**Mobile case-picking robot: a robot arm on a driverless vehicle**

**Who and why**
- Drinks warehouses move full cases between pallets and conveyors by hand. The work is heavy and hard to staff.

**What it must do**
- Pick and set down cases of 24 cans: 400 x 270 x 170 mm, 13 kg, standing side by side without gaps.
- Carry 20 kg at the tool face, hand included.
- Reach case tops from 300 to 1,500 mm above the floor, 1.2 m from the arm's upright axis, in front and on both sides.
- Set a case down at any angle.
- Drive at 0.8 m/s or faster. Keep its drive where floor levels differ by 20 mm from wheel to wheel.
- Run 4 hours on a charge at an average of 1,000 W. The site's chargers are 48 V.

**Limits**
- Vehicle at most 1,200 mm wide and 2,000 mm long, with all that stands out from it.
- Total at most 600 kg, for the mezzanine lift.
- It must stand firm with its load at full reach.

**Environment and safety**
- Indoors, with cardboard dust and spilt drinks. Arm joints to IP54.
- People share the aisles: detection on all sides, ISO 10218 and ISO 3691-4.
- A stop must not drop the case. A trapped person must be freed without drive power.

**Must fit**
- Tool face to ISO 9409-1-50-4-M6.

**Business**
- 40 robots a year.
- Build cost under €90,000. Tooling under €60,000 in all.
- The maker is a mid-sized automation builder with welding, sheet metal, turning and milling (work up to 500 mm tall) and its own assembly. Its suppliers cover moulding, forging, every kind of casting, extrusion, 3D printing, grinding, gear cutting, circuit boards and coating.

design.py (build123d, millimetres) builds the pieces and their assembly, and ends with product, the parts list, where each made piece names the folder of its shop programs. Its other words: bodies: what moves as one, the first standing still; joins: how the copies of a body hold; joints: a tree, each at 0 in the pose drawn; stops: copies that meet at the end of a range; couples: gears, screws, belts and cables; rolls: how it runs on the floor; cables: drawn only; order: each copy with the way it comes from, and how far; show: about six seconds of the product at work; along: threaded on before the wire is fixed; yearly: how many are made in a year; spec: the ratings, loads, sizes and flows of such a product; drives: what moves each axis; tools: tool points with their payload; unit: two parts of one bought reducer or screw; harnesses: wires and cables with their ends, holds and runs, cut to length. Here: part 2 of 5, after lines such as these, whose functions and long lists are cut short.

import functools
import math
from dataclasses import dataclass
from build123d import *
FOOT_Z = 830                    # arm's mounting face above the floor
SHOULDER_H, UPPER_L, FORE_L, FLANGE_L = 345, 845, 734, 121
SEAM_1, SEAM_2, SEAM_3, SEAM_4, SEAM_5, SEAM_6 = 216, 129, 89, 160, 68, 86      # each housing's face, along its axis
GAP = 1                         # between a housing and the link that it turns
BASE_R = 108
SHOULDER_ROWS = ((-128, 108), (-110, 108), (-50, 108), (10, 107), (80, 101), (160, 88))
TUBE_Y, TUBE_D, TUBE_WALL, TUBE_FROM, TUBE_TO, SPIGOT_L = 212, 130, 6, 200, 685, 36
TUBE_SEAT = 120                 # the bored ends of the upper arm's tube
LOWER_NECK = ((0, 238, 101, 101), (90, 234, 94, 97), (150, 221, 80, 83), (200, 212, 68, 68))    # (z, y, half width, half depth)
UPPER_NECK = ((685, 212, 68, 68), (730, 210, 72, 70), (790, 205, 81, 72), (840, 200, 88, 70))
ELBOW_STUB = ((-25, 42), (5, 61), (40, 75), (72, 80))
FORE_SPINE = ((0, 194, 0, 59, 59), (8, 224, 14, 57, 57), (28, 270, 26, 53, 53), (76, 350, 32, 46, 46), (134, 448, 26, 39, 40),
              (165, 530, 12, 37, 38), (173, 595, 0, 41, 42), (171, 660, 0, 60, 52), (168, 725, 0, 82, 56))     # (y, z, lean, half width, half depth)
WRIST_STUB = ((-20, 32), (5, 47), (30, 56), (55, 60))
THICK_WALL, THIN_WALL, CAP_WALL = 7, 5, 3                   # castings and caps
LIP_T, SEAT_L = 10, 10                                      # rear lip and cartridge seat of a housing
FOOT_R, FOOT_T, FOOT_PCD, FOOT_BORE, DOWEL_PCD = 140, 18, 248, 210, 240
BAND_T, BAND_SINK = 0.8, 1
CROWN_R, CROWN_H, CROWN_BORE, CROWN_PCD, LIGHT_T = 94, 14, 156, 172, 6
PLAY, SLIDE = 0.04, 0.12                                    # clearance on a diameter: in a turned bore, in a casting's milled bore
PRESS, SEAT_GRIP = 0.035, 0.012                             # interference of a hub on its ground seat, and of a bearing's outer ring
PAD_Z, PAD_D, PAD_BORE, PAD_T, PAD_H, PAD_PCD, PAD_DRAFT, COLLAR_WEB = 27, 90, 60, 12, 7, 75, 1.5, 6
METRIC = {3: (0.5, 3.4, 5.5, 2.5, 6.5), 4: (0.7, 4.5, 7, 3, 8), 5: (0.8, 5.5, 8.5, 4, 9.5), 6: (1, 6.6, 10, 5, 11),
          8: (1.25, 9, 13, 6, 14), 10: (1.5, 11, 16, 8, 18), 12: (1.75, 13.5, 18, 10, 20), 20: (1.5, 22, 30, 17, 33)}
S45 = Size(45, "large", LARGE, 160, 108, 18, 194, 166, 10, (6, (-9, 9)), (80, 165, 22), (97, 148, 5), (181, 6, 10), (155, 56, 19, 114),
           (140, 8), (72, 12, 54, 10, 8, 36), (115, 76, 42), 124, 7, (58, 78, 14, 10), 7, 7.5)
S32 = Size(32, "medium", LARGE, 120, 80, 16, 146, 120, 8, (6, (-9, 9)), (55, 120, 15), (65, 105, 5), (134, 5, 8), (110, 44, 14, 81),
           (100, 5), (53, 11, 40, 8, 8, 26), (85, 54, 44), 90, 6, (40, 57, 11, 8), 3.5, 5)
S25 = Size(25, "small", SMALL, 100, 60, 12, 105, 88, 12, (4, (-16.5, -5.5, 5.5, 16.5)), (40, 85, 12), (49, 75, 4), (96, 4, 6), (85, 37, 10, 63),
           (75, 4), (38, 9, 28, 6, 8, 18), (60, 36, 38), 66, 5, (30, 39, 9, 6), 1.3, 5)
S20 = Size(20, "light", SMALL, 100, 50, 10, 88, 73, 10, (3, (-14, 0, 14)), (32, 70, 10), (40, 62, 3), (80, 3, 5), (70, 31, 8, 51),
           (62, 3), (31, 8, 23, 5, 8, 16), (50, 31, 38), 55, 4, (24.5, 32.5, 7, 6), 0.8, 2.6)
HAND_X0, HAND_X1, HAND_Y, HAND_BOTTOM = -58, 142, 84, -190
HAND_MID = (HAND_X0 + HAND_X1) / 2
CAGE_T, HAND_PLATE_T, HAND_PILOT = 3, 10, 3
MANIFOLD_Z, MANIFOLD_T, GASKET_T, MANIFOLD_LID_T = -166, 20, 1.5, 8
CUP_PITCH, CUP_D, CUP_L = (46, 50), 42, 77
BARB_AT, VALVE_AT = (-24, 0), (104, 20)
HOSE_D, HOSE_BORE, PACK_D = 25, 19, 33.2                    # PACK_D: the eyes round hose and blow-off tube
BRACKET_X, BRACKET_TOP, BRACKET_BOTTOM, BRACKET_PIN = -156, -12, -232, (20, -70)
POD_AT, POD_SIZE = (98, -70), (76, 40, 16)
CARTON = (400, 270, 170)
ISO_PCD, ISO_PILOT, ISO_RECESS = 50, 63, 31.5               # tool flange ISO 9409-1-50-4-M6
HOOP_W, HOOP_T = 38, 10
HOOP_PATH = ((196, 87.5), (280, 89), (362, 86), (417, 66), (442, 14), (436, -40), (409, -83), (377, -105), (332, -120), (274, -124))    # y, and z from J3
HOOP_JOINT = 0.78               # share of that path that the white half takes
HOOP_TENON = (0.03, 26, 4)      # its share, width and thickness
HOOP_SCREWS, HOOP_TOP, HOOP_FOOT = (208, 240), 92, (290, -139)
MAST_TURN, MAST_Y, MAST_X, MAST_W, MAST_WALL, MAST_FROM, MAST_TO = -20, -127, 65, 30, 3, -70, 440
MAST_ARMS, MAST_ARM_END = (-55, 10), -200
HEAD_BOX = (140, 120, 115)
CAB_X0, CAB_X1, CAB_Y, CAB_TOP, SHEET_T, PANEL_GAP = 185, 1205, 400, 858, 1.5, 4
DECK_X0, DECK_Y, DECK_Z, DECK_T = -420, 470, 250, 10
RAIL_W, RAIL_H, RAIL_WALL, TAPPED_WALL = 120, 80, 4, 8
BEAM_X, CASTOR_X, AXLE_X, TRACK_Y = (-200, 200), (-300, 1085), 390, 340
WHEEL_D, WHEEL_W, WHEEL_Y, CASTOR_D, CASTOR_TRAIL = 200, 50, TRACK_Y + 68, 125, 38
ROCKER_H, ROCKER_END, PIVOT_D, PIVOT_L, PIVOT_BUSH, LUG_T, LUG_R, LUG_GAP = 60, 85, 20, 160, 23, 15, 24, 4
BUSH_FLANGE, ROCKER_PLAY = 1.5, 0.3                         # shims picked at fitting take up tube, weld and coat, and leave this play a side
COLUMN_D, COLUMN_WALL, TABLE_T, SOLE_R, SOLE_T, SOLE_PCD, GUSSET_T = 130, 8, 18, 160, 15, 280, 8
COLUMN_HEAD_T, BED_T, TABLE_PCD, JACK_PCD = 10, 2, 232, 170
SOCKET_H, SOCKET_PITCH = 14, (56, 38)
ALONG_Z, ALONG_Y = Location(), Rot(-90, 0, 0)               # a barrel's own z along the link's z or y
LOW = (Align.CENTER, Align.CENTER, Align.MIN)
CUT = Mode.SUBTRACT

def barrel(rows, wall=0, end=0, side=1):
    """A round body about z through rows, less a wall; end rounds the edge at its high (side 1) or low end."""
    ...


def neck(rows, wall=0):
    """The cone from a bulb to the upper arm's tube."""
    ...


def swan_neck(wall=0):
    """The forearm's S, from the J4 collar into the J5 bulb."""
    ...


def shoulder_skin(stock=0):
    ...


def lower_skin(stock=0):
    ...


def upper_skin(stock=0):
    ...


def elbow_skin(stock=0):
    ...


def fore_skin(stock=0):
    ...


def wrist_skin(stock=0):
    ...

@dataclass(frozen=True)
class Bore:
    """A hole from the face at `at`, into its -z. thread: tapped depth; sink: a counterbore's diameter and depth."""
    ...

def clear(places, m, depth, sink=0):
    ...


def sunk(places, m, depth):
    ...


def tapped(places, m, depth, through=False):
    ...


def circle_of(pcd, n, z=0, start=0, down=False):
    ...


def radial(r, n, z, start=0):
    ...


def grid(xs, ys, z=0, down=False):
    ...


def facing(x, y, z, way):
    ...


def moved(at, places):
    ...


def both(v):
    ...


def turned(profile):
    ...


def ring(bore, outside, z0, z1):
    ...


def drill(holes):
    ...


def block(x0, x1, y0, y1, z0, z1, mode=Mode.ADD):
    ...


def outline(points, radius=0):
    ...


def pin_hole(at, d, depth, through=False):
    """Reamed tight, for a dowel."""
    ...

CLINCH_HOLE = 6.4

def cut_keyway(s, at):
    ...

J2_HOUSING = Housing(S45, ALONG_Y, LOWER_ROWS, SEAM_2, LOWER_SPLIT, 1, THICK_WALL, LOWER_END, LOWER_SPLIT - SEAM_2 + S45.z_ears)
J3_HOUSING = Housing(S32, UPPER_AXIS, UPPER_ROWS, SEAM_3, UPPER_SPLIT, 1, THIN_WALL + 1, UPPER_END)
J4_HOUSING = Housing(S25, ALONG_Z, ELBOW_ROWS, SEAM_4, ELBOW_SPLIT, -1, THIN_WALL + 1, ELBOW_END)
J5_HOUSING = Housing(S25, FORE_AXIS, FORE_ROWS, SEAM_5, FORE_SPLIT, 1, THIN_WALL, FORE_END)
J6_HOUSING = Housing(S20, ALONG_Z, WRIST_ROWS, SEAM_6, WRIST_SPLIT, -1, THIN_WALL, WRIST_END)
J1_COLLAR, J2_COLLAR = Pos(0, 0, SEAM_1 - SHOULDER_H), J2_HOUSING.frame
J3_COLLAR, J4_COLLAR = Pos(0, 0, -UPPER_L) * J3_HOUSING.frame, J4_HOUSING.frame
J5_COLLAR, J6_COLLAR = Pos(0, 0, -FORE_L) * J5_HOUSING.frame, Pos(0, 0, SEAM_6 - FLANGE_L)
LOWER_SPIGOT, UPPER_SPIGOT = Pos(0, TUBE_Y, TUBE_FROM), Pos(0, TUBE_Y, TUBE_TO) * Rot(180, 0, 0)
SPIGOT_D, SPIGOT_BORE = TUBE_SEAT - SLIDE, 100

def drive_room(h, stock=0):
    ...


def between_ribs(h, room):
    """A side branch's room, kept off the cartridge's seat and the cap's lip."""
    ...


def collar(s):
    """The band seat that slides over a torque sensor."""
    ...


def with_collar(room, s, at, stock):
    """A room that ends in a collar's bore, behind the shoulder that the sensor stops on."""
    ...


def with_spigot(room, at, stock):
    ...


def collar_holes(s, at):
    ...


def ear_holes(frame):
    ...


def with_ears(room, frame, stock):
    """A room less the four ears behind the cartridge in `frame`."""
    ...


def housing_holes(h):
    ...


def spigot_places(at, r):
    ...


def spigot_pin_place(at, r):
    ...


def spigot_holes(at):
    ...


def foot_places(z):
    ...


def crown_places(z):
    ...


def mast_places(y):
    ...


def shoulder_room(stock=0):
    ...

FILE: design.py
def shoulder_holes():
    return [*collar_holes(S45, J1_COLLAR), *collar_holes(S45, J2_COLLAR), *tapped(crown_places(0), 4, LIP_T + 3, True),
            *tapped(mast_places(-BASE_R - 0.5), 6, THICK_WALL + 3, True)]


def make_shoulder():
    with BuildPart() as link:
        add(shoulder_skin())
        add([J1_COLLAR * collar(S45), J2_COLLAR * collar(S45)])
        add(shoulder_room(), mode=CUT)
        cut_keyway(S45, J1_COLLAR)
        cut_keyway(S45, J2_COLLAR)
        drill(shoulder_holes())
    return link.part


def bulb_room(h, rows, spigot, stock):
    with BuildPart() as room:
        add(drive_room(h, stock))
        add(with_spigot(between_ribs(h, neck(rows, h.wall + 1.5)), spigot, stock))
    return room.part


def lower_room(stock=0):
    return with_ears(bulb_room(J2_HOUSING, LOWER_NECK, LOWER_SPIGOT, stock), J2_HOUSING.frame, stock)


def lower_holes():
    return [*housing_holes(J2_HOUSING), *spigot_holes(LOWER_SPIGOT)]


def make_lower_bulb():
    with BuildPart() as link:
        add(lower_skin())
        add(LOWER_SPIGOT * ring(0, SPIGOT_D, 0, SPIGOT_L))
        add(lower_room(), mode=CUT)
        drill([*lower_holes(), *ear_holes(J2_HOUSING.frame)])
    return link.part


def hoop_places(white, depth):
    """Two screws on the bulb's top, one on its neck; depth: below the hoop's face."""
    if white:
        return [Pos(0, y, UPPER_L + HOOP_TOP - depth) for y in HOOP_SCREWS]
    return [facing(0, HOOP_FOOT[0] - depth, UPPER_L + HOOP_FOOT[1], (0, 1, 0))]


def upper_room(stock=0):
    return bulb_room(J3_HOUSING, UPPER_NECK, UPPER_SPIGOT, stock)


def upper_holes():
    return [*housing_holes(J3_HOUSING), *spigot_holes(UPPER_SPIGOT),
            *tapped([*hoop_places(True, 11), *hoop_places(False, 8.5)], 5, 14, True)]


def make_upper_bulb():
    with BuildPart() as link:
        add(upper_skin())
        add(UPPER_SPIGOT * ring(0, SPIGOT_D, 0, SPIGOT_L))
        add(upper_room(), mode=CUT)
        drill(upper_holes())
    return link.part


def arm_tube_places(r):
    return [*spigot_places(LOWER_SPIGOT, r), *spigot_places(UPPER_SPIGOT, r)]


def arm_tube_holes():
    return [*sunk(arm_tube_places(TUBE_D / 2), 6, TUBE_WALL), *(pin_hole(spigot_pin_place(at, TUBE_D / 2), 6, TUBE_WALL, True) for at in (LOWER_SPIGOT, UPPER_SPIGOT))]


def arm_tube_profile():
    r, seat, deep = TUBE_D / 2, TUBE_SEAT / 2, SPIGOT_L + 2
    return [(seat, TUBE_TO, 0.5), (r, TUBE_TO), (r, TUBE_FROM), (seat, TUBE_FROM, 0.5), (seat, TUBE_FROM + deep), (r - TUBE_WALL, TUBE_FROM + deep),
            (r - TUBE_WALL, TUBE_TO - deep), (seat, TUBE_TO - deep)]


def make_arm_tube():
    with BuildPart() as tube:
        add(Pos(0, TUBE_Y, 0) * turned(arm_tube_profile()))
        drill(arm_tube_holes())
    return tube.part


def tee_room(h, stub, s, at, stock):
    with BuildPart() as room:
        add(drive_room(h, stock))
        add(with_collar(ALONG_Y * barrel(stub, h.wall), s, at, stock))
    return room.part


def elbow_room(stock=0):
    return tee_room(J4_HOUSING, ELBOW_STUB, S32, J3_COLLAR, stock)


def elbow_holes():
    return [*housing_holes(J4_HOUSING), *collar_holes(S32, J3_COLLAR)]


def make_elbow():
    with BuildPart() as link:
        add(elbow_skin())
        add(J3_COLLAR * collar(S32))
        add(elbow_room(), mode=CUT)
        cut_keyway(S32, J3_COLLAR)
        drill(elbow_holes())
    return link.part


def pad_places(z):
    return circle_of(PAD_PCD, 8, z, 22.5, down=True)


def pad_pin_places(z):
    return circle_of(PAD_PCD, 2, z, down=True)


# flats cast in the forearm's bore for two tie bases; each faces its -x, with z along the bore
FORE_FLATS = [Pos(0, y, z) * Rot(-lean, 0, 0) * Pos(deep - THIN_WALL - 4, 0, 0) for y, z, lean, _, deep in (FORE_SPINE[1], FORE_SPINE[7])]


def fore_room(stock=0):
    r, inside = PAD_BORE / 2, PAD_Z + PAD_T
    with BuildPart() as room:
        add(between_ribs(J5_HOUSING, swan_neck(THIN_WALL + 1)))
        with Locations(FORE_FLATS):
            Box(12, 50, 22, align=(Align.MIN, Align.CENTER, Align.CENTER), mode=CUT)
        add(J4_COLLAR * turned([(r, 0), (S25.r + 10, 0), (S25.r + 10, inside + 16), (PAD_D / 2 - 2, inside), (r, inside)]), mode=CUT)
        add([J4_COLLAR * ring(0, PAD_BORE, PAD_Z - stock - 1, inside + 1), drive_room(J5_HOUSING, stock)])
    return room.part


def fore_holes():
    return [*housing_holes(J5_HOUSING), *tapped(moved(J4_COLLAR, pad_places(PAD_Z)), 6, PAD_T, True),
            *(pin_hole(J4_COLLAR * at, 6, PAD_T, True) for at in pad_pin_places(PAD_Z))]


def make_forearm():
    with BuildPart() as link:
        add(fore_skin())
        add(fore_room(), mode=CUT)
        drill(fore_holes())
    return link.part


def fore_collar_profile():
    """Seat and band as on the cast collars; behind them a web for the forearm's pad, and a skirt that hides it."""
    s, r, skirt, top = S25, FORE_SPINE[0][3], PAD_D / 2 + GAP, PAD_Z + PAD_H - GAP / 2
    return [(skirt, top), (r - 2, top + 1), (r, top + 1, 0.3), (s.r, s.z_top + 4), (s.r, s.z_top), (s.r - BAND_SINK, s.z_top), (s.r - BAND_SINK, GAP), (s.rim / 2, GAP, 0.5),
            (s.rim / 2, s.z_top), (s.rim / 2 - 4, s.z_top), (s.rim / 2 - 4, PAD_Z - COLLAR_WEB), (PAD_BORE / 2, PAD_Z - COLLAR_WEB, 1), (PAD_BORE / 2, PAD_Z, 0.5), (skirt, PAD_Z)]


def fore_collar_holes():
    z = PAD_Z - COLLAR_WEB
    return [*collar_holes(S25, Location()), *clear(pad_places(z), 6, COLLAR_WEB), *(Bore(at, 6, COLLAR_WEB, reamed=True) for at in pad_pin_places(z))]


def make_fore_collar():
    with BuildPart() as piece:
        add(turned(fore_collar_profile()))
        cut_keyway(S25, Location())
        drill(fore_collar_holes())
    return piece.part


def wrist_room(stock=0):
    return tee_room(J6_HOUSING, WRIST_STUB, S25, J5_COLLAR, stock)


def wrist_holes():
    return [*housing_holes(J6_HOUSING), *collar_holes(S25, J5_COLLAR)]


def make_wrist():
    with BuildPart() as link:
        add(wrist_skin())
        add(J5_COLLAR * collar(S25))
        add(wrist_room(), mode=CUT)
        cut_keyway(S25, J5_COLLAR)
        drill(wrist_holes())
    return link.part


FLANGE_FACE, FLANGE_HOLE = FLANGE_L - SEAM_6, 26
TOOL_SOCKET, TOOL_SOCKET_L = radial(S20.r, 1, 19, -30)[0], (12, 8)         # its length inside and outside the flange's face


def tool_flange_profile():
    s, face = S20, FLANGE_FACE
    return [(ISO_RECESS / 2, face, 0.5), ((ISO_PILOT - PLAY) / 2, face, 0.5), ((ISO_PILOT - PLAY) / 2, face - 6), (s.r, face - 6, 2), (s.r, s.z_top),
            (s.r - BAND_SINK, s.z_top), (s.r - BAND_SINK, GAP), (s.rim / 2, GAP, 0.5), (s.rim / 2, s.z_top), (s.rim / 2 - 2, s.z_top),
            (s.rim / 2 - 2, face - 10), (FLANGE_HOLE / 2, face - 10, 0.5), (FLANGE_HOLE / 2, face - 6, 0.5), (ISO_RECESS / 2, face - 6)]


def make_flange_plug():
    """Set in sealant from inside, up to its collar"""
    r = (FLANGE_HOLE - SLIDE) / 2
    return turned([(0, -1), (r + 1.5, -1), (r + 1.5, 0), (r, 0), (r, 4, 0.5), (0, 4)])


def tool_flange_holes():
    return [*tapped(circle_of(ISO_PCD, 4, FLANGE_FACE, 45), 6, 10, True), Bore(Pos(ISO_PCD / 2, 0, FLANGE_FACE), 6, 10, reamed=True),
            *collar_holes(S20, Location()), Bore(TOOL_SOCKET, 8, TOOL_SOCKET_L[0] + 1, TOOL_SOCKET_L[0] + 1, fine=0.5)]


def make_tool_flange():
    with BuildPart() as flange:
        add(turned(tool_flange_profile()))
        cut_keyway(S20, Location())
        drill(tool_flange_holes())
    return flange.part


def make_tool_socket():
    inside, outside = TOOL_SOCKET_L
    return turned([(0, -inside), (4, -inside, 0.5), (4, 0), (5.5, 0), (5.5, 2), (4, 2), (4, outside), (3.2, outside), (3.2, 2), (2.4, 2), (2.4, outside), (0, outside)])


def make_cap(h):
    """The rounded end of a barrel, over its driver board."""
    m, spigot = h.size.core.cap_m, h.lip_r - 0.3
    with BuildPart() as room:
        add(h.axis * barrel(h.rows, CAP_WALL, h.end, h.way))
        split(bisect_by=Plane(h.frame * Pos(0, 0, -h.depth - CAP_WALL)), keep=Keep.BOTTOM)
        add([at * ring(0, METRIC[m][4] + 4, 0, 120) for at in h.cap_places()], mode=CUT)
    with BuildPart() as cap:
        add(h.axis * barrel(h.rows, 0, h.end, h.way))
        split(bisect_by=Plane(h.frame * Pos(0, 0, -h.depth)), keep=Keep.BOTTOM)
        add(h.frame * turned([(0, -h.depth), (spigot, -h.depth), (spigot, 2.5 - h.depth, 0.5), (0, 2.5 - h.depth)]))
        add(room.part, mode=CUT)
        add(h.frame * ring(0, 2 * spigot - 3, -h.depth - CAP_WALL, 3 - h.depth), mode=CUT)
        drill(clear(h.cap_places(CAP_WALL + 110), m, CAP_WALL + 110, 110))
    return cap.part


def light_ring_flat():
    with BuildSketch() as flat:
        Circle(CROWN_R + 1)
        Circle(CROWN_BORE / 2, mode=CUT)
        with PolarLocations(CROWN_PCD / 2, 4, 45):
            Circle(2.5, mode=CUT)
    return flat.sketch


def make_light_ring():
    return plate(light_ring_flat(), LIGHT_T)


def make_shoulder_cap():
    spigot = CROWN_BORE / 2 - 0.4
    with BuildPart() as cap:
        with BuildSketch(Plane.YZ):
            with BuildLine():
                Spline((0, CROWN_H), (60, CROWN_H - 3), (86, 6.5), (CROWN_R, 0), tangents=((1, 0), (0.4, -1)))
                Polyline((CROWN_R, 0), (spigot, 0), (spigot, -1.5), (spigot - 2, -1.5), (spigot - 2, 0), (60, 0), (60, CROWN_H - 6))
                Spline((60, CROWN_H - 6), (0, CROWN_H - CAP_WALL), tangents=((-1, 0.1), (-1, 0)))
                Line((0, CROWN_H - CAP_WALL), (0, CROWN_H))
            make_face()
        revolve(axis=Axis.Z)
        drill(clear(circle_of(CROWN_PCD, 4, CROWN_H, 45), 4, CROWN_H, CROWN_H - CAP_WALL))
    return cap.part


def hoop_strip(start, stop, width, thickness):
    """The stretch of the hoop between two shares of its path."""
    with BuildPart() as strip:
        with BuildSketch(Plane((0, 0, UPPER_L), x_dir=(0, 1, 0), z_dir=(1, 0, 0))):
            with BuildLine(mode=Mode.PRIVATE):
                path = Spline(HOOP_PATH)
            shares = [start + (stop - start) * k / 16 for k in range(17)]
            with BuildLine():
                outer, inner = (Spline([path @ u + (path % u).rotate(Axis.Z, side) * thickness / 2 for u in shares]) for side in both(90))
                add([outer, inner, Line(outer @ 0, inner @ 0), Line(outer @ 1, inner @ 1)])
            make_face()
        extrude(amount=width / 2, both=True)
    return strip.part


def make_hoop(white):
    """One half of the hose guard round the J3 cap; the black half's tenon is glued into the white half."""
    share, wide, thick = HOOP_TENON
    with BuildPart() as hoop:
        if white:
            add(hoop_strip(0, HOOP_JOINT, HOOP_W, HOOP_T))
            add(hoop_strip(HOOP_JOINT - 1.05 * share, HOOP_JOINT + share, wide + 0.4, thick + 0.4), mode=CUT)
            block(-8, 8, HOOP_SCREWS[0] - 8, HOOP_SCREWS[1] + 8, UPPER_L + HOOP_TOP - 20, UPPER_L + HOOP_TOP - 3)
        else:
            add([hoop_strip(HOOP_JOINT, 1, HOOP_W, HOOP_T), hoop_strip(HOOP_JOINT - share, HOOP_JOINT + share, wide, thick)])
            block(-HOOP_W / 2, HOOP_W / 2, HOOP_FOOT[0] - 18, HOOP_FOOT[0], UPPER_L + HOOP_FOOT[1] - 9, UPPER_L + HOOP_FOOT[1] + 15)
        add(upper_skin(), mode=CUT)
        drill(clear(hoop_places(white, -3), 5, 24, 8))
    return hoop.part


STRAP_EYE = TUBE_D / 2 + 22


def make_hose_strap():
    with BuildPart() as strap:
        with BuildSketch(Plane.XY.offset(-10)):
            Circle(TUBE_D / 2 + 4)
            with Locations((STRAP_EYE, 0)):
                Circle(21)
                Circle(PACK_D / 2, mode=CUT)
            Circle(TUBE_D / 2, mode=CUT)
        extrude(amount=20)
    return strap.part


TIE_MOUNT = (6, 10, 18)         # height, width and length


def make_tie_mount(bore=0):
    """It is bonded by its face x = 0: on a flat, or in a bore."""
    high, wide, long = TIE_MOUNT
    with BuildPart() as mount:
        block(-high, 0, -wide / 2, wide / 2, -long / 2, long / 2)
        block(1.5 - high, 3.5 - high, -wide, wide, -2.5, 2.5, CUT)
        if bore:
            add(Pos(-bore / 2, 0, 0) * ring(0, bore - 0.04, -long, long), mode=Mode.INTERSECT)
    return mount.part


# ---------------------------------------------------------------- plates and tubes
def plate(flat, thickness, holes=()):
    with BuildPart() as piece:
        extrude(flat, thickness, dir=(0, 0, 1))
        if holes:
            drill(holes)
    return piece.part


def box_tube(w, h, wall, length, holes=()):
    """Along z from 0; w along x."""
    with BuildPart() as tube:
        with BuildSketch():
            RectangleRounded(w, h, 1.5 * wall)
            RectangleRounded(w - 2 * wall, h - 2 * wall, 0.5 * wall, mode=CUT)
        extrude(amount=length)
        if holes:
            drill(holes)
    return tube.part


def pierce(points, d):
    with Locations(points):
        Circle(d / 2, mode=CUT)


def truss(x0, x1, y0, y1, n, web=7):
    """A row of n triangular windows, point up and point down in turn."""
    step = (x1 - x0) / (n + 1)
    ends = lambda k: (y0, y1) if k % 2 == 0 else (y1, y0)
    return [outline([(x0 + k * step + web / 2, ends(k)[0]), (x0 + (k + 2) * step - web / 2, ends(k)[0]), (x0 + (k + 1) * step, ends(k)[1])], 1.5)
            for k in range(n)]


# ---------------------------------------------------------------- hand
HAND_PLATE_X0, PLATE_SCREWS_X, MANIFOLD_SCREWS_X, END_SCREWS_Y = 6, (18, 48, 130), (-55, 0, 55), both(45)
MANIFOLD_L = HAND_X1 - HAND_X0 - 2 * CAGE_T
PLENUM = (160, 130, 10, 12)                                 # length, width, depth, corner radius
LID_SCREWS = [*((x, y) for x in (-88, -28, 28, 88) for y in both(75)), (-88, 0), (88, 0)]
CUP_POINTS = [(CUP_PITCH[0] * (i - 1.5), CUP_PITCH[1] * j) for i in range(4) for j in (-1, 0, 1)]
EDGE_SCREW_Z = 6                                            # above the manifold's underside
BRACKET_SCREWS = (BRACKET_PIN, (-46, -96))
POD_SCREWS = [(POD_AT[0] + x, POD_AT[1]) for x in both(29)]


def hand_plate_flat():
    with BuildSketch() as flat:
        with Locations(((HAND_PLATE_X0 + HAND_X1) / 2, 0)):
            RectangleRounded(HAND_X1 - HAND_PLATE_X0, 2 * HAND_Y, 3)
        Circle(40)
        Circle(13, mode=CUT)
        with Locations([(90, y) for y in both(38)]):
            RectangleRounded(70, 56, 10, mode=CUT)
    return flat.sketch


def hand_plate_holes():
    floor = HAND_PLATE_T - HAND_PILOT
    return [*clear(circle_of(ISO_PCD, 4, floor, 45), 6, floor), pin_hole(Pos(ISO_PCD / 2, 0, floor), 6, floor, True),
            *tapped([facing(x, k * HAND_Y, HAND_PLATE_T / 2, (0, k, 0)) for x in PLATE_SCREWS_X for k in both(1)], 4, 9)]


def make_hand_plate():
    with BuildPart() as top:
        add(plate(hand_plate_flat(), HAND_PLATE_T, hand_plate_holes()))
        add(ring(0, ISO_PILOT, HAND_PLATE_T - HAND_PILOT, HAND_PLATE_T), mode=CUT)
    return top.part


def manifold_holes():
    edge = [*(facing(x, k * HAND_Y, EDGE_SCREW_Z, (0, k, 0)) for x in MANIFOLD_SCREWS_X for k in both(1)),
            *(facing(k * MANIFOLD_L / 2, y, EDGE_SCREW_Z, (k, 0, 0)) for y in END_SCREWS_Y for k in both(1))]
    return [*tapped(edge, 4, 9), *tapped([Pos(x, y, MANIFOLD_T) for x, y in LID_SCREWS], 4, 9),
            *tapped([Pos(x, y, MANIFOLD_T - PLENUM[2]) for x, y in CUP_POINTS], 10, MANIFOLD_T - PLENUM[2], True)]


def make_manifold():
    with BuildPart() as manifold:
        Box(MANIFOLD_L, 2 * HAND_Y, MANIFOLD_T, align=LOW)
        with BuildSketch(Plane.XY.offset(MANIFOLD_T)):
            RectangleRounded(PLENUM[0], PLENUM[1], PLENUM[3])
        extrude(amount=-PLENUM[2], mode=CUT)
        drill(manifold_holes())
    return manifold.part


def manifold_lid_flat():
    with BuildSketch() as flat:
        RectangleRounded(MANIFOLD_L - 1, 2 * HAND_Y - 1, 3)
    return flat.sketch


def manifold_lid_holes():
    t = MANIFOLD_LID_T
    return [*clear([Pos(x, y, t) for x, y in LID_SCREWS], 4, t), *tapped([Pos(BARB_AT[0] - HAND_MID, BARB_AT[1], t)], 20, t, True),
            *tapped([Pos(VALVE_AT[0] - HAND_MID, VALVE_AT[1], t)], 10, t, True)]


def make_manifold_lid():
    return plate(manifold_lid_flat(), MANIFOLD_LID_T, manifold_lid_holes())


def gasket_flat():
    with BuildSketch() as flat:
        add(manifold_lid_flat())
        RectangleRounded(PLENUM[0], PLENUM[1], PLENUM[3], mode=CUT)
        pierce(LID_SCREWS, 5)
    return flat.sketch


def make_gasket():
    return plate(gasket_flat(), GASKET_T)


CAGE_SCREWS = [*((x, HAND_PILOT - HAND_PLATE_T / 2) for x in PLATE_SCREWS_X), *((HAND_MID + x, MANIFOLD_Z + EDGE_SCREW_Z) for x in MANIFOLD_SCREWS_X)]


def cage_side_flat():
    with BuildSketch() as flat:
        add(outline([(HAND_X0, HAND_BOTTOM), (HAND_X1, HAND_BOTTOM), (HAND_X1, 5), (HAND_PLATE_X0, 5), (HAND_PLATE_X0, -54), (HAND_X0, -82)], 4))
        with Locations((94, -28)):
            RectangleRounded(78, 30, 12, mode=CUT)
        add([*truss(-52, 136, -185, -168, 11), *truss(-34, 106, -152, -128, 7), *truss(-16, 88, -123, -100, 5)], mode=CUT)
        with Locations((124, -126)):
            SlotOverall(44, 6, rotation=90, mode=CUT)
        pierce(CAGE_SCREWS, 4.5)
    return flat.sketch


def cage_side_holes():
    return [*(Bore(Pos(x, y, CAGE_T), CLINCH_HOLE, CAGE_T) for x, y in BRACKET_SCREWS), *tapped([Pos(x, y, CAGE_T) for x, y in POD_SCREWS], 3, CAGE_T, True)]


def make_cage_side():
    return plate(cage_side_flat(), CAGE_T, cage_side_holes())


def cage_end_flat():
    with BuildSketch() as flat:
        with Locations((0, HAND_BOTTOM + 50)):
            RectangleRounded(2 * HAND_Y - 0.6, 100, 3)
        add([*truss(-78, 78, -185, -168, 9), *truss(-76, 76, -152, -126, 7), *truss(-76, 76, -97, -121, 7)], mode=CUT)
        pierce([(y, MANIFOLD_Z + EDGE_SCREW_Z) for y in END_SCREWS_Y], 4.5)
    return flat.sketch


def make_cage_end():
    return plate(cage_end_flat(), CAGE_T)


BRACKET_Y = HAND_Y + CAGE_T


def bracket_cheek_flat():
    """The tapered lattice cheek, in the hand's x and z."""
    root, (x, z) = BRACKET_X + 8, BRACKET_PIN
    with BuildSketch() as cheek:
        add(outline([(BRACKET_X, BRACKET_BOTTOM), (root, BRACKET_BOTTOM), (x + 14, z - 12), (x + 14, z + 14), (root, BRACKET_TOP), (BRACKET_X, BRACKET_TOP)]))
        fillet(cheek.vertices().group_by(Axis.X)[-1], 12)
        with Locations([(-130 + 27 * i, -204 + 24 * j + 20 * i) for i in range(2) for j in range(5 - i)]):
            SlotOverall(30, 8, rotation=45, mode=CUT)
        with Locations((-82, -44)):
            SlotOverall(40, 7, rotation=-14, mode=CUT)
        with Locations((-78, -138)):
            SlotOverall(30, 9, rotation=90, mode=CUT)
        add([*truss(-142, -8, -86, -60, 7), *truss(-142, -106, -52, -28, 1), *truss(-92, -56, -92, -114, 1)], mode=CUT)
        pierce(BRACKET_SCREWS, 5.5)
    return cheek.sketch


def make_bracket_cheek():
    return plate(bracket_cheek_flat(), CAGE_T)


def bracket_web_flat():
    with BuildSketch() as web:
        with Locations((0, (BRACKET_TOP + BRACKET_BOTTOM) / 2)):
            Rectangle(2 * BRACKET_Y, BRACKET_TOP - BRACKET_BOTTOM)
        add([w for z in range(BRACKET_BOTTOM + 10, BRACKET_TOP - 40, 41) for w in truss(-80, 80, z, z + 37, 5, 12)], mode=CUT)
    return web.sketch


def make_bracket_web():
    return plate(bracket_web_flat(), CAGE_T)


def make_hand_bumper():
    long, high, deep = POD_SIZE
    with BuildPart() as pod:
        with BuildSketch():
            RectangleRounded(long, high, 7)
        extrude(amount=deep)
        fillet(pod.edges().group_by(Axis.Z)[-1], 4)
        Box(long - 30, high - 6, deep - 3, align=LOW, mode=CUT)
        drill(clear([Pos(x - POD_AT[0], 0, deep) for x, _ in POD_SCREWS], 3, deep, deep - 4))
    return pod.part


CUP_TOP = 42 - CUP_L
BARB = ((5, CUP_TOP - 10), (6.2, CUP_TOP - 10), (4.5, CUP_TOP - 17))


def make_suction_cup():
    """Bellows cup, drawn sucked flat on the case, which then stays clear of the side bracket; free, it is 13 longer. z = 0 is the manifold's underside."""
    r, z = CUP_D / 2, -CUP_L
    outside = [(r, z), (r, z + 1), (12, z + 5), (19, z + 7.5), (11, z + 10), (17, z + 12.5), (11, z + 15), (9, CUP_TOP)]
    return turned([*outside, (4.8, CUP_TOP), *BARB, (4.5, z + 15), (13, z + 12.5), (7, z + 10), (15, z + 7.5), (8, z + 5), (r - 3, z)])


def make_cup_stem():
    with BuildPart() as stem:
        add(turned([(2.5, 9), (5, 9, 0.6), *BARB, (2.5, BARB[-1][1])]))
        for z in (-7, CUP_TOP):
            with BuildSketch(Plane.XY.offset(z)):
                RegularPolygon(8.5, 6, major_radius=False)
                Circle(4, mode=CUT)
            extrude(amount=7)
    return stem.part


HOSE_BEND, HOSE_BEND_OUT = ((0, 0, 8), (-26, -6, 64), (-84, -10, 94), (-80, 18, 140), (-54, 58, 150)), (0.6, 0.8, 0.1)
HOSE_MOUTH = facing(*HOSE_BEND[-1], HOSE_BEND_OUT) * Pos(0, 0, 10)

def make_hose_bend():
    """A stiff, hand-formed corrugated tube from the manifold's lid up to the hose; drawn smooth."""
    with BuildPart() as bend:
        with BuildLine() as path:
            Spline(HOSE_BEND, tangents=((0, 0, 1), HOSE_BEND_OUT))
            Line(HOSE_BEND[-1], HOSE_MOUTH.position)
        with BuildSketch(Plane.XY.offset(8)):
            Circle(HOSE_D / 2)
            Circle(HOSE_BORE / 2, mode=CUT)
        sweep(path=path.line)
        add(turned([(7.5, -8), (10, -8, 0.8), (10, 0), (7.5, 0)]))
        with BuildSketch():
            RegularPolygon(13.5, 6, major_radius=False)
            Circle(7.5, mode=CUT)
        extrude(amount=8)
    return bend.part


COUPLING_L = 20


def make_hose_coupling():
    r, bore = HOSE_D / 2, HOSE_BORE / 2
    with BuildPart() as coupling:
        add(turned([(r - 0.02, -9, 0.5), (r + 3, -9), (r + 3, 10), (r + 1, 10), (r + 1, 12), (r + 3, 12), (r + 3, COUPLING_L, 1), (bore, COUPLING_L), (bore, 0), (r - 0.02, 0)]))
        with BuildSketch(Plane.XY.offset(COUPLING_L)):        # a cross keeps scraps of card out of the hose
            for turn in (0, 90):
                Rectangle(HOSE_BORE + 2, 1, rotation=turn)
        extrude(amount=-2)
    return coupling.part


def make_valve_node():
    with BuildPart() as valve:
        add(ring(5, 10, -8, 0))
        Box(40, 34, 52, align=LOW)
        fillet(valve.edges().filter_by(Axis.Z).group_by(SortBy.LENGTH)[-1], 4)
    return valve.part


def make_carton():
    with BuildPart() as case:
        Box(*CARTON, align=LOW)
        chamfer(case.edges().filter_by(Axis.Z), 14)
    return case.part


# ---------------------------------------------------------------- mast
MAST_FACE = MAST_X - MAST_W / 2
ARM_LENGTHS = (MAST_FACE + 25, MAST_FACE - MAST_ARM_END)
BRACE_RUN = ARM_LENGTHS[1] - 28
HEAD_PLATE_T, HEAD_SCREWS, NECK_SCREWS = 5, [(x, y) for x in both(50) for y in both(40)], [(x, y) for x in both(24) for y in both(24)]
CAMERA_TILT = 30                # downward, toward the hand
CAMERA = Pos(45, 0, 92) * Rot(0, CAMERA_TILT, 0)


def make_mast():
    return box_tube(MAST_W, MAST_W, MAST_WALL, MAST_TO - MAST_FROM)


def mast_arm_holes():
    """The screw's head passes the outer wall and bears on the inner one."""
    at = facing(0, -MAST_W / 2, MAST_FACE, (0, -1, 0))
    return [*clear([at], 6, MAST_W), Bore(at, METRIC[6][4], MAST_WALL + 1)]


def make_mast_arm(which):
    return box_tube(MAST_W, MAST_W, MAST_WALL, ARM_LENGTHS[which], mast_arm_holes())


def make_mast_brace():
    length = BRACE_RUN * math.sqrt(2)
    with BuildPart() as brace:
        add(Pos(0, 0, -MAST_W) * box_tube(MAST_W, MAST_W, MAST_WALL, length + 2 * MAST_W))
        split(bisect_by=Plane((0, 0, 0), z_dir=(-1, 0, 1)))
        split(bisect_by=Plane((0, 0, length), z_dir=(-1, 0, -1)))
    return brace.part


def make_tube_plug():
    """z = 0 on the tube's end; its ribs are drawn squeezed flat."""
    inside = MAST_W - 2 * MAST_WALL + 0.06
    with BuildPart() as plug:
        with BuildSketch():
            RectangleRounded(MAST_W, MAST_W, 1.5 * MAST_WALL)
        extrude(amount=3, taper=15)
        with BuildSketch():
            RectangleRounded(inside, inside, 0.5 * MAST_WALL)
            Rectangle(inside - 4, inside - 4, mode=CUT)
        extrude(amount=-12)
    return plug.part


def make_mast_saddle():
    """Lies on the shoulder's barrel, under the mast's two arms."""
    face = MAST_Y + MAST_W / 2
    with BuildPart() as saddle:
        with BuildSketch(Plane.XZ.offset(-face)):
            with Locations((0, sum(MAST_ARMS) / 2)):
                RectangleRounded(64, MAST_ARMS[1] - MAST_ARMS[0] + MAST_W, 6)
        extrude(amount=-16)
        add(barrel(SHOULDER_ROWS), mode=CUT)
        drill(clear([facing(0, face, z, (0, -1, 0)) for z in MAST_ARMS], 6, 16))
    return saddle.part


def head_plate_flat():
    with BuildSketch() as flat:
        RectangleRounded(124, 104, 10)
        pierce(HEAD_SCREWS, 5.5)
        Circle(8, mode=CUT)
    return flat.sketch


def make_head_plate():
    return plate(head_plate_flat(), HEAD_PLATE_T)


HEAD_SOCKETS = [facing(-HEAD_BOX[0] / 2 - SOCKET_H, y, z, (-1, 0, 0)) for y, z in ((-20, 30), (20, 85))]


def head_box_holes():
    return [*tapped([Pos(x, y, 0) * Rot(180, 0, 0) for x, y in HEAD_SCREWS], 5, 12), *tapped([Pos(x, y, HEAD_BOX[2]) for x, y in NECK_SCREWS], 4, 10)]


def make_head_box():
    with BuildPart() as box:
        Box(*HEAD_BOX, align=LOW)
        fillet(box.edges().filter_by(Axis.Z), 18)
        fillet(box.edges().filter_by(Plane.XY), 8)
        add([at * socket_shape("M12") for at in HEAD_SOCKETS])
        drill(head_box_holes())
    return box.part


def make_camera_neck():
    with BuildPart() as neck_piece:
        for at, long, wide in ((Pos(0, 0, 5), 38, 36), (Pos(-4, 0, 45), 40, 34), (CAMERA * Pos(-32, 0, -5), 30, 30)):
            with BuildSketch(Plane(at)):
                RectangleRounded(long, wide, 8)
        loft()
        Cylinder(42, 5, align=LOW)
        with BuildSketch(Plane(CAMERA * Pos(-16, 0, -5))):
            RectangleRounded(70, 64, 8)
        extrude(amount=5)
        drill([*clear([Pos(u, v, 5) for u, v in NECK_SCREWS], 4, 5), *clear(moved(CAMERA, grid([4], both(24))), 4, 5)])
    return neck_piece.part


def camera_holes():
    return tapped(grid([4], both(24), down=True), 4, 9)


def make_stereo_camera():
    with BuildPart() as camera:
        Box(52, 104, 46, align=LOW)
        fillet(camera.edges().filter_by(Axis.X), 8)
        add([facing(26, y, 23, (1, 0, 0)) * turned([(0, 0), (17, 0), (17, 20), (14, 20), (12, 16), (0, 17)]) for y in both(32)])
        drill(camera_holes())
    return camera.part


# ---------------------------------------------------------------- chassis
DECK_X1, FRAME_Y, SKIRT_T, SKIRT_Z = CAB_X1 - SHEET_T, CAB_Y - SHEET_T, 2, 35
DECK_MID, RAIL_L, RAIL_Z = (DECK_X0 + DECK_X1) / 2, DECK_X1 - DECK_X0 - 20, DECK_Z - DECK_T - RAIL_H
PIVOT_X, PIVOT_Z, ROCKER_L = (CASTOR_X[0] + AXLE_X) / 2, RAIL_Z + ROCKER_H / 2, AXLE_X - CASTOR_X[0] + 2 * ROCKER_END
LUG_Y, LUG_H = RAIL_W / 2 + LUG_GAP, DECK_Z - DECK_T - PIVOT_Z
RAIL_Y = TRACK_Y - LUG_Y - LUG_T - RAIL_W / 2
ROCKER_SWING = round(math.degrees(math.asin(2 * LUG_H / math.hypot(ROCKER_L, ROCKER_H)) - math.atan(ROCKER_H / ROCKER_L)), 2)       # until an end meets the deck
# The scanners stand in two opposite corners, their axes outside both skirts, so that each sees along one end and one flank.
SCANNER_OUT, SCANNER_Z, SCANNER_AXIS, GUARD_R, GUARD_T, GUARD_Z, UPRIGHT_W, CORNER_CUT = 10, 150, 50, 60, 12, 80, 84, 72
CORNERS = [Pos(x + k * SCANNER_OUT, -k * (DECK_Y + SCANNER_OUT)) * Rot(0, 0, 45 - 90 * k) for x, k in ((DECK_X0, -1), (DECK_X1, 1))]
SCANNERS = [at * Location(Plane((-SCANNER_AXIS, 0, SCANNER_Z), x_dir=(0, 1, 0), z_dir=(1, 0, 0))) for at in CORNERS]
SCANNER_HOLES = [tuple((at * Pos(-SCANNER_AXIS / 2, 0)).position)[:2] for at in CORNERS]
# Each skirt is screwed to the deck's edge and, near its folded lower edge, to stays under the deck. The fold is cut away beside the drive wheel.
SIDE_SKIRT_X, END_SKIRT_Y = (-720, -420, -115, 115, 420, 720), (-380, 0, 380)
SIDE_SKIRT, END_SKIRT = (DECK_X0 - DECK_MID, DECK_X1 - DECK_MID - CORNER_CUT, SIDE_SKIRT_X), (CORNER_CUT - DECK_Y, DECK_Y, END_SKIRT_Y)
SKIRT_FOLD, SKIRT_BEND, SKIRT_SCREWS_Z, WHEEL_NOTCH = 18, 2.5, (DECK_Z - DECK_T / 2, SKIRT_Z + 20), 96
STAY_T, STAY_TOP, STAY_TIP, STAY_Z = 10, 30, 14, SKIRT_Z + 8
CASTOR_HOLES, MOTOR_HOLES = [(x, y) for x in both(40) for y in both(35)], [(x, y) for x in both(68) for y in both(32)]
CASTOR_PLATE_T, MOTOR_FLANGE_T, MOTOR_R, GROMMET_D, DECK_HOLES = 4, 10, 40, 40, [(AXLE_X + 290, y) for y in both(40)]
# the bought units in the cabinet: middle on the deck, and size
UNITS = {"Battery": ((1010, 0), (260, 560, 330)), "Arm controller": ((450, 175), (400, 260, 300)), "Vacuum pump": ((420, -200), (320, 190, 220)),
         "Power box": ((780, 220), (120, 170, 200)), "Wheel driver": ((780, 0), (120, 150, 70)), "Vision computer": ((780, -220), (120, 170, 180))}


SOCKETS = {"Battery": {"out": "SB175", "key": "M12 4", "charge": "M23 6"},
           "Power box": {"wheels": "M23 6", "arm": "M23 6", "control": "M12 power 4", "pump": "M12 power 4", "vision": "M12 power 4", "in": "SB175",
                         "contactors": "M12 8", "fan": "M12 4"},
           "Arm controller": {"valve": "M12 4", "arm": "M23 12", "left stop": "M12 4", "rear": "M12 8", "selector": "M12 8", "front": "M12 8", "right stop": "M12 4",
                              "vision": "M12 8", "wheels": "M12 5", "in": "M23 6", "control": "M12 power 4", "contactors": "M12 8", "stop": "M12 4", "release": "M12 4"},
           "Wheel driver": {"left": "M23 12", "right": "M23 12", "bus": "M12 5", "in": "M23 6"},
           "Vision computer": {"eye": "M12 5", "router": "M12 8", "head": "M12 8", "arm": "M12 8", "rear": "M12 8", "in": "M12 power 4"}}


def socket_shape(plug):
    """z = 0 is its mouth."""
    if plug == "SB175":
        with BuildPart() as housing:
            block(-27, 27, -12.5, 12.5, -SOCKET_H, 0)
        return housing.part
    r = 11.5 if plug.startswith("M23") else 6
    return turned([(0, -SOCKET_H), (r + 3, -SOCKET_H), (r + 3, 3 - SOCKET_H), (r, 3 - SOCKET_H), (r, 0), (r - 1.5, 0), (r - 1.5, -8), (r - 3, -8), (r - 3, 0), (0, 0)])


def socket_places(name):
    """In two rows on the unit's top."""
    across = math.ceil(len(SOCKETS[name]) / 2)
    return {key: Pos(SOCKET_PITCH[0] * (k // across - 0.5), SOCKET_PITCH[1] * (k % across - (across - 1) / 2), UNITS[name][1][2] + SOCKET_H)
            for k, key in enumerate(SOCKETS[name])}


def unit_feet(size):
    return [(x, y) for x in both(size[0] / 2 - 20) for y in both(size[1] / 2 + 11)]


def deck_flat():
    with BuildSketch() as flat:
        with Locations((DECK_MID, 0)):
            RectangleRounded(DECK_X1 - DECK_X0, 2 * DECK_Y, 2)
        add([at * scanner_guard_flat() for at in CORNERS])
        pierce([*DECK_HOLES, *SCANNER_HOLES], GROMMET_D)
    return flat.sketch


def skirt_places(z, out=0):
    """Each has its z outward and its y up."""
    spots = [*(((DECK_MID + x, k * (DECK_Y + out), z), (0, k, 0)) for k in both(1) for x in SIDE_SKIRT_X),
             *(((x + k * out, y, z), (k, 0, 0)) for x, k in ((DECK_X0, -1), (DECK_X1, 1)) for y in END_SKIRT_Y)]
    return [Location(Plane(at, x_dir=(-normal[1], normal[0], 0), z_dir=normal)) for at, normal in spots]


def deck_holes():
    feet = [Pos(at[0] + x, at[1] + y, DECK_T) for at, size in UNITS.values() for x, y in unit_feet(size)]
    return [*tapped(feet, 6, DECK_T, True), *tapped(circle_of(SOLE_PCD, 8, DECK_T, 22.5), 10, DECK_T, True), *tapped(skirt_places(DECK_T / 2), 5, 11)]


def make_deck():
    return plate(deck_flat(), DECK_T, deck_holes())


def make_long_rail():
    return box_tube(RAIL_W, RAIL_H, RAIL_WALL, RAIL_L)


BEAM_L, OUTRIGGER_L = 2 * RAIL_Y - RAIL_W, TRACK_Y - RAIL_Y


def make_cross_beam():
    return box_tube(RAIL_W, RAIL_H, RAIL_WALL, BEAM_L)


def outrigger_holes():
    return tapped([facing(x, -RAIL_H / 2, OUTRIGGER_L - RAIL_W / 2 + y, (0, -1, 0)) for x, y in CASTOR_HOLES], 8, TAPPED_WALL, True)


def make_outrigger():
    return box_tube(RAIL_W, RAIL_H, TAPPED_WALL, OUTRIGGER_L, outrigger_holes())


def rocker_holes():
    feet = [facing(y, -ROCKER_H / 2, middle + x, (0, -1, 0)) for middle, holes in ((ROCKER_END, CASTOR_HOLES), (ROCKER_L - ROCKER_END, MOTOR_HOLES)) for x, y in holes]
    return [*tapped(feet, 8, TAPPED_WALL, True), Bore(facing(RAIL_W / 2, 0, ROCKER_L / 2, (1, 0, 0)), PIVOT_BUSH, RAIL_W, reamed=True)]


def make_rocker():
    return box_tube(RAIL_W, ROCKER_H, TAPPED_WALL, ROCKER_L, rocker_holes())


def make_pivot_bush():
    bore, r = PIVOT_D / 2 + 0.03, (PIVOT_BUSH + PRESS) / 2
    return turned([(bore, -10), (r, -10, 0.5), (r, 0), (15, 0), (15, BUSH_FLANGE), (bore, BUSH_FLANGE, 0.5)])


def make_pivot_shims():
    """The pack is drawn as one ring of its middle thickness."""
    return ring(PIVOT_D + 0.1, PIVOT_D + 8, 0, LUG_GAP - BUSH_FLANGE - ROCKER_PLAY)


def pivot_lug_flat():
    """About the pivot."""
    with BuildSketch() as flat:
        add(outline([(-LUG_R, -LUG_R), (LUG_R, -LUG_R), (LUG_H, LUG_H), (-LUG_H, LUG_H)]))
        fillet(flat.vertices().group_by(Axis.Y)[0], 12)
    return flat.sketch


LUG_SCREW = facing(0, -LUG_R, LUG_T / 2, (0, -1, 0))


def pivot_lug_holes():
    return [Bore(Pos(0, 0, LUG_T), PIVOT_D + 0.03, LUG_T, reamed=True), *tapped([LUG_SCREW], 8, LUG_R - PIVOT_D / 2 + 1, True)]


def make_pivot_lug():
    return plate(pivot_lug_flat(), LUG_T, pivot_lug_holes())


def skirt_folds(skirt):
    """From and to along the skirt; they end short of the corners."""
    x0, x1 = skirt[0] + SKIRT_FOLD, skirt[1] - SKIRT_FOLD
    return [(x0, -WHEEL_NOTCH), (WHEEL_NOTCH, x1)] if skirt is SIDE_SKIRT else [(x0, x1)]


def skirt_face(skirt):
    """Down to where the bend begins."""
    x0, x1, screws = skirt
    low = SKIRT_Z + SKIRT_T + SKIRT_BEND
    with BuildSketch() as flat:
        add(outline([(x0, low), (x1, low), (x1, DECK_Z), (x0, DECK_Z)], 3))
        pierce([(x, z) for x in screws for z in SKIRT_SCREWS_Z], 6)
    return flat.sketch


def make_skirt(skirt):
    """z = 0 is its inner face, and y is up."""
    r = SKIRT_T + SKIRT_BEND
    with BuildSketch() as fold:
        for inset, mode in ((0, Mode.ADD), (SKIRT_T, CUT)):
            with Locations((SKIRT_Z + inset, SKIRT_T - inset)):
                RectangleRounded(50, 50, r - inset, align=(Align.MIN, Align.MAX), mode=mode)
        with Locations((SKIRT_Z, SKIRT_T)):
            Rectangle(r, SKIRT_FOLD, align=(Align.MIN, Align.MAX), mode=Mode.INTERSECT)
    with BuildPart() as sheet:
        extrude(skirt_face(skirt), SKIRT_T, dir=(0, 0, 1))
        for x0, x1 in skirt_folds(skirt):
            extrude(Plane.YZ.offset(x0) * fold.sketch, x1 - x0, dir=(1, 0, 0))
    return sheet.part


def stay_flat():
    """x runs inward from the skirt, y is the height above the floor."""
    return outline([(0, STAY_Z), (STAY_TIP, STAY_Z), (STAY_TOP, DECK_Z - DECK_T), (0, DECK_Z - DECK_T)], 1)


def stay_holes():
    return tapped([facing(0, SKIRT_SCREWS_Z[1], STAY_T / 2, (-1, 0, 0))], 5, STAY_TIP + 2, True)


def make_skirt_stay():
    return plate(stay_flat(), STAY_T, stay_holes())


def scanner_guard_flat():
    """About the scanner's axis; the deck has the same nose above it."""
    with BuildSketch() as flat:
        Circle(GUARD_R)
        Rectangle(SCANNER_AXIS + GUARD_T, 2 * GUARD_R, align=(Align.MAX, Align.CENTER))
    return flat.sketch


def make_scanner_guard():
    return plate(scanner_guard_flat(), GUARD_T)


def scanner_places(z):
    return grid(both(30), [0], z)


def scanner_upright_flat():
    with BuildSketch() as flat:
        with Locations((0, GUARD_Z - SCANNER_Z)):
            Rectangle(UPRIGHT_W, DECK_Z - DECK_T - GUARD_Z, align=(Align.CENTER, Align.MIN))
    return flat.sketch


def scanner_upright_holes():
    return tapped(scanner_places(GUARD_T), 5, GUARD_T, True)


def make_scanner_upright():
    return plate(scanner_upright_flat(), GUARD_T, scanner_upright_holes())


def make_castor_plate():
    with BuildPart() as top:
        block(-52, 52, -47, 47, RAIL_Z - CASTOR_PLATE_T, RAIL_Z)
        add(ring(0, 70, RAIL_Z - 14, RAIL_Z - CASTOR_PLATE_T))
        drill(clear([Pos(x, y, RAIL_Z) for x, y in CASTOR_HOLES], 8, CASTOR_PLATE_T))
    return top.part


CASTOR_AXLE = Pos(CASTOR_TRAIL, 0, CASTOR_D / 2) * ALONG_Y


def make_castor_fork():
    top, low = RAIL_Z - 14, CASTOR_D / 2 - 14
    with BuildPart() as fork:
        extrude(Plane.XZ * outline([(-24, top - 8), (CASTOR_TRAIL - 12, low), (CASTOR_TRAIL + 16, low), (34, top - 8)], 5), 26, dir=(0, 1, 0), both=True)
        block(-60, 90, -21, 21, 0, top - 14, CUT)
        add([ring(0, 70, top - 10, top), CASTOR_AXLE * ring(0, 12, -28, 28)])
    return fork.part


def make_castor_wheel():
    r = CASTOR_D / 2
    return turned([(6.03, -20.5), (14, -20.5), (18, -10), (r - 18, -10), (r - 14, -19), (r, -19, 4), (r, 19, 4), (r - 14, 19), (r - 18, 10), (18, 10), (14, 20.5), (6.03, 20.5)])


AXLE = Pos(0, 0, WHEEL_D / 2) * ALONG_Y


def make_wheel_motor():
    with BuildPart() as motor:
        block(-52, 52, TRACK_Y - 55, TRACK_Y + 58, WHEEL_D / 2 - 52, RAIL_Z - 2)
        block(-80, 80, TRACK_Y - 45, TRACK_Y + 45, RAIL_Z - MOTOR_FLANGE_T, RAIL_Z)
        add(AXLE * turned([(0, TRACK_Y - 200), (MOTOR_R, TRACK_Y - 200, 5), (MOTOR_R, TRACK_Y - 55), (0, TRACK_Y - 55)]))
        add(AXLE * ring(0, 40.06, TRACK_Y + 20, TRACK_Y + 60), mode=CUT)
        drill(clear([Pos(x, TRACK_Y + y, RAIL_Z) for x, y in MOTOR_HOLES], 8, MOTOR_FLANGE_T))
    return motor.part


WHEEL_WEB, WHEEL_PCD = WHEEL_Y + 15, 56


def wheel_hub_holes():
    return tapped(circle_of(WHEEL_PCD, 4, WHEEL_WEB), 8, 16, True)


def make_wheel_hub():
    with BuildPart() as hub:
        add(turned([(0, TRACK_Y + 20.1), (20, TRACK_Y + 20.1), (20, WHEEL_WEB - 16), (38, WHEEL_WEB - 16), (38, WHEEL_WEB), (15, WHEEL_WEB), (15, WHEEL_WEB + 8, 1), (0, WHEEL_WEB + 8)]))
        drill(wheel_hub_holes())
    return hub.part


def make_drive_wheel():
    r, y1 = WHEEL_D / 2, WHEEL_Y + WHEEL_W
    with BuildPart() as wheel:
        add(turned([(15.05, WHEEL_WEB), (r - 24, WHEEL_WEB), (r - 20, WHEEL_Y), (r, WHEEL_Y, 5), (r, y1, 5), (r - 20, y1), (r - 24, WHEEL_WEB + 12), (15.05, WHEEL_WEB + 12)]))
        drill(clear(circle_of(WHEEL_PCD, 4, WHEEL_WEB + 12), 8, 12))
    return wheel.part


def make_unit(size, sockets, fins=False):
    """A bought electric unit: a case on a foot plate, with cooling fins or louvres."""
    long, wide, high = size
    with BuildPart() as unit:
        Box(long, wide, high, align=LOW)
        fillet(unit.edges().filter_by(Axis.Z), 6)
        with Locations([(x, y, high / 2) for x in range(20 - long // 2, long // 2 - 15, 16 if fins else 40) for y in both(wide / 2)]):
            Box(7, 12 if fins else 3, high - 40, mode=CUT)
        Box(long - 12, wide + 44, 4, align=LOW)
        add([at * socket_shape(plug) for at, plug in sockets])
        drill(clear([Pos(x, y, 4) for x, y in unit_feet(size)], 6, 4))
    return unit.part


PUMP_PORT, PUMP_SOCKET, PUMP_VALVE_SOCKET = facing(-15, 0, 205, (-1, 0, 0)), Pos(-80, -50, 175 + SOCKET_H), facing(28, 28 + SOCKET_H, 212, (0, 1, 0))
# taps: before and after the filter, on both sides of the orifice in the valve block, and ahead of the exhaust silencer's relief valve
FILTER_TAPS, ORIFICE_TAPS, EXHAUST_TAP = [Pos(104, -28, 230), Pos(125, 0, 230)], [Pos(16, -16, 238), Pos(40, 4, 238)], Pos(110, 68, 225)


def make_vacuum_pump():
    size = long, wide, high = UNITS["Vacuum pump"][1]
    with BuildPart() as pump:
        Box(long - 12, wide + 44, 4, align=LOW)
        Box(long - 90, 90, 40, align=LOW)
        add(facing(-long / 2, 0, 105, (1, 0, 0)) * turned([(0, 0), (70, 0, 12), (70, 170), (wide / 2 - 5, 180), (wide / 2 - 5, long, 10), (0, long)]))
        add(Pos(95, 0, 0) * ring(0, 90, 150, high))
        block(-110, -50, -70, -25, 140, 175)
        block(5, 60, -28, 28, 170, 228)
        add([PUMP_PORT * ring(0, HOSE_BORE, -20, 0), EXHAUST_TAP * ring(0, 36, -100, -10), *(at * socket_shape("M12") for at in (PUMP_SOCKET, PUMP_VALVE_SOCKET))])
        add([at * ring(4, 10, -10, 0) for at in (*FILTER_TAPS, *ORIFICE_TAPS, EXHAUST_TAP)])
        drill(clear([Pos(x, y, 4) for x, y in unit_feet(size)], 6, 4))
    return pump.part


SCANNER_SOCKETS = [facing(x, SOCKET_H - 12, 15, (0, 1, 0)) for x in both(11)]       # in its blind sector


def make_scanner():
    """z points away from the upright, y up."""
    with BuildPart() as scanner:
        block(-40, 40, -60, 12, 0, 5)
        block(-40, 40, -60, -12, 5, 85)
        add(facing(0, -12, SCANNER_AXIS, (0, 1, 0)) * turned([(0, 0), (20, 0), (24, 32, 2), (0, 32)]))
        add([at * socket_shape("M12") for at in SCANNER_SOCKETS])
        drill(clear(scanner_places(5), 5, 5))
    return scanner.part


# ---------------------------------------------------------------- pedestal
COLUMN_Z = DECK_Z + SOLE_T
COLUMN_TOP = FOOT_Z - TABLE_T - BED_T - COLUMN_HEAD_T
COLUMN_L = COLUMN_TOP - COLUMN_Z
EYE_Z, EYE_ANGLE, FEED_Z, ROUTER_X, ROUTER = 737, 212, 520, -142, (110, 74, 122)
FEED, FEED_WALL, ARM_CABLE_D = radial(COLUMN_D / 2, 1, FEED_Z - COLUMN_Z)[0], 13, 12        # the arm cable's way in
TABLE_R, FOOT_DOWEL_IN = FOOT_R + 4, 11
FRONT_POST = (-235, -60, 465)
ROUTER_SOCKET, EYE_SOCKET = facing(25, -ROUTER[1] / 2 - SOCKET_H, 60, (0, -1, 0)), facing(29, 0, 40, (1, 0, 0))


def sole_flat():
    with BuildSketch() as flat:
        Circle(SOLE_R)
        Circle(40, mode=CUT)
    return flat.sketch


def sole_holes():
    return clear(circle_of(SOLE_PCD, 8, SOLE_T, 22.5), 10, SOLE_T)


def make_sole():
    return plate(sole_flat(), SOLE_T, sole_holes())


def table_flat(r=TABLE_R):
    with BuildSketch() as flat:
        Circle(r)
        Circle(COLUMN_D / 2 - COLUMN_WALL, mode=CUT)
    return flat.sketch


# Behind the base a clamp in the table's rim leads the hose pack up onto the foot
HOSE_CLAMP, CLAMP_EYE = radial(TABLE_R, 1, TABLE_T / 2, 80)[0] * Rot(0, 0, 25), Pos(0, 0, 27) * ALONG_Y


def make_hose_clamp():
    with BuildPart() as clamp:
        add([turned([(0, -12), (4, -12, 0.8), (4, 0), (6.5, 0), (6.5, 9), (0, 9)]), CLAMP_EYE * ring(0, 42, -10, 10)])
        add(CLAMP_EYE * ring(0, PACK_D, -10, 10), mode=CUT)
    return clamp.part


def table_screw_places(z):
    """One on each side of every gusset, under the arm's foot"""
    return [at for start in both(12) for at in circle_of(TABLE_PCD, 4, z, start)]


def table_holes():
    return [*tapped([HOSE_CLAMP], 8, 15), *tapped(foot_places(TABLE_T), 12, TABLE_T, True), *(pin_hole(at, 8, FOOT_DOWEL_IN) for at in circle_of(DOWEL_PCD, 2, TABLE_T, 90)),
            *sunk(table_screw_places(TABLE_T), 8, TABLE_T), *tapped(circle_of(JACK_PCD, 3, TABLE_T), 8, TABLE_T, True)]


def make_table():
    return plate(table_flat(), TABLE_T, table_holes())


def column_head_holes():
    return tapped(table_screw_places(COLUMN_HEAD_T), 8, COLUMN_HEAD_T, True)


def make_column_head():
    return plate(table_flat(FOOT_R), COLUMN_HEAD_T, column_head_holes())


def make_bedding():
    """Fills what the welds have warped. The screws are waxed, and tightened once it has set."""
    return plate(table_flat(FOOT_R), BED_T, clear([*table_screw_places(BED_T), *circle_of(JACK_PCD, 3, BED_T)], 8, BED_T))


# a hatch between two gussets, through which the J1 board and its plugs come out
HATCH_ANGLE, HATCH_Z, HATCH_SIZE, HATCH_T, HATCH_SCREW = 135, 718, (106, 68, 12), 3, 62
HATCH = Rot(0, 0, HATCH_ANGLE) * Pos(COLUMN_D / 2, 0, HATCH_Z - COLUMN_Z) * Rot(0, 90, 0)       # x along the column, z outward
# Opposite the hatch a bracket carries the arm's bulkhead socket and a finger for a tie. Its x points at the wall, and z = 0 under its shelf
BULKHEAD = Rot(0, 0, HATCH_ANGLE + 180) * Pos(0, 0, HATCH_Z + 10 - COLUMN_Z)
BULKHEAD_X, BULKHEAD_T, BULKHEAD_W, BULKHEAD_BACK, BULKHEAD_SCREW_Z, BULKHEAD_TIE_Z = -8, 5, 52, 6, 29, 54


def bulkhead_places(r):
    return [radial(r, 1, BULKHEAD_SCREW_Z, angle)[0] for angle in both(18)]


def make_socket_bracket():
    wall, nose, finger = COLUMN_D / 2 - COLUMN_WALL, BULKHEAD_X - 22, BULKHEAD_X + 4.5
    with BuildPart() as bracket:
        add(ring(2 * (wall - BULKHEAD_BACK), COLUMN_D, 0, BULKHEAD_SCREW_Z + 13))
        block(0, wall, -BULKHEAD_W / 2, BULKHEAD_W / 2, 0, BULKHEAD_TIE_Z, Mode.INTERSECT)
        extrude(outline([(nose, -BULKHEAD_W / 2), (COLUMN_D, -BULKHEAD_W / 2), (COLUMN_D, BULKHEAD_W / 2), (nose, BULKHEAD_W / 2)], 20), BULKHEAD_T, dir=(0, 0, 1))
        rib = [(finger + 16, 0), (wall, 0), (wall, BULKHEAD_SCREW_Z + 13), (finger + 5, BULKHEAD_TIE_Z - 7), (finger + 5, BULKHEAD_TIE_Z + 5), (finger + 8, BULKHEAD_TIE_Z + 8),
               (finger, BULKHEAD_TIE_Z + 8), (finger, BULKHEAD_TIE_Z - 12), (finger + 16, BULKHEAD_SCREW_Z)]
        extrude(Plane.XZ * outline(rib), 3, dir=(0, 1, 0), both=True)
        add(ring(0, 2 * wall - 0.04, 0, 2 * BULKHEAD_TIE_Z), mode=Mode.INTERSECT)
        drill([Bore(Pos(BULKHEAD_X, 0, BULKHEAD_T), 20.6, BULKHEAD_T),
               *clear([at * Rot(180, 0, 0) for at in bulkhead_places(wall - BULKHEAD_BACK - 1)], 5, BULKHEAD_BACK + 2, 1.5)])
    return bracket.part
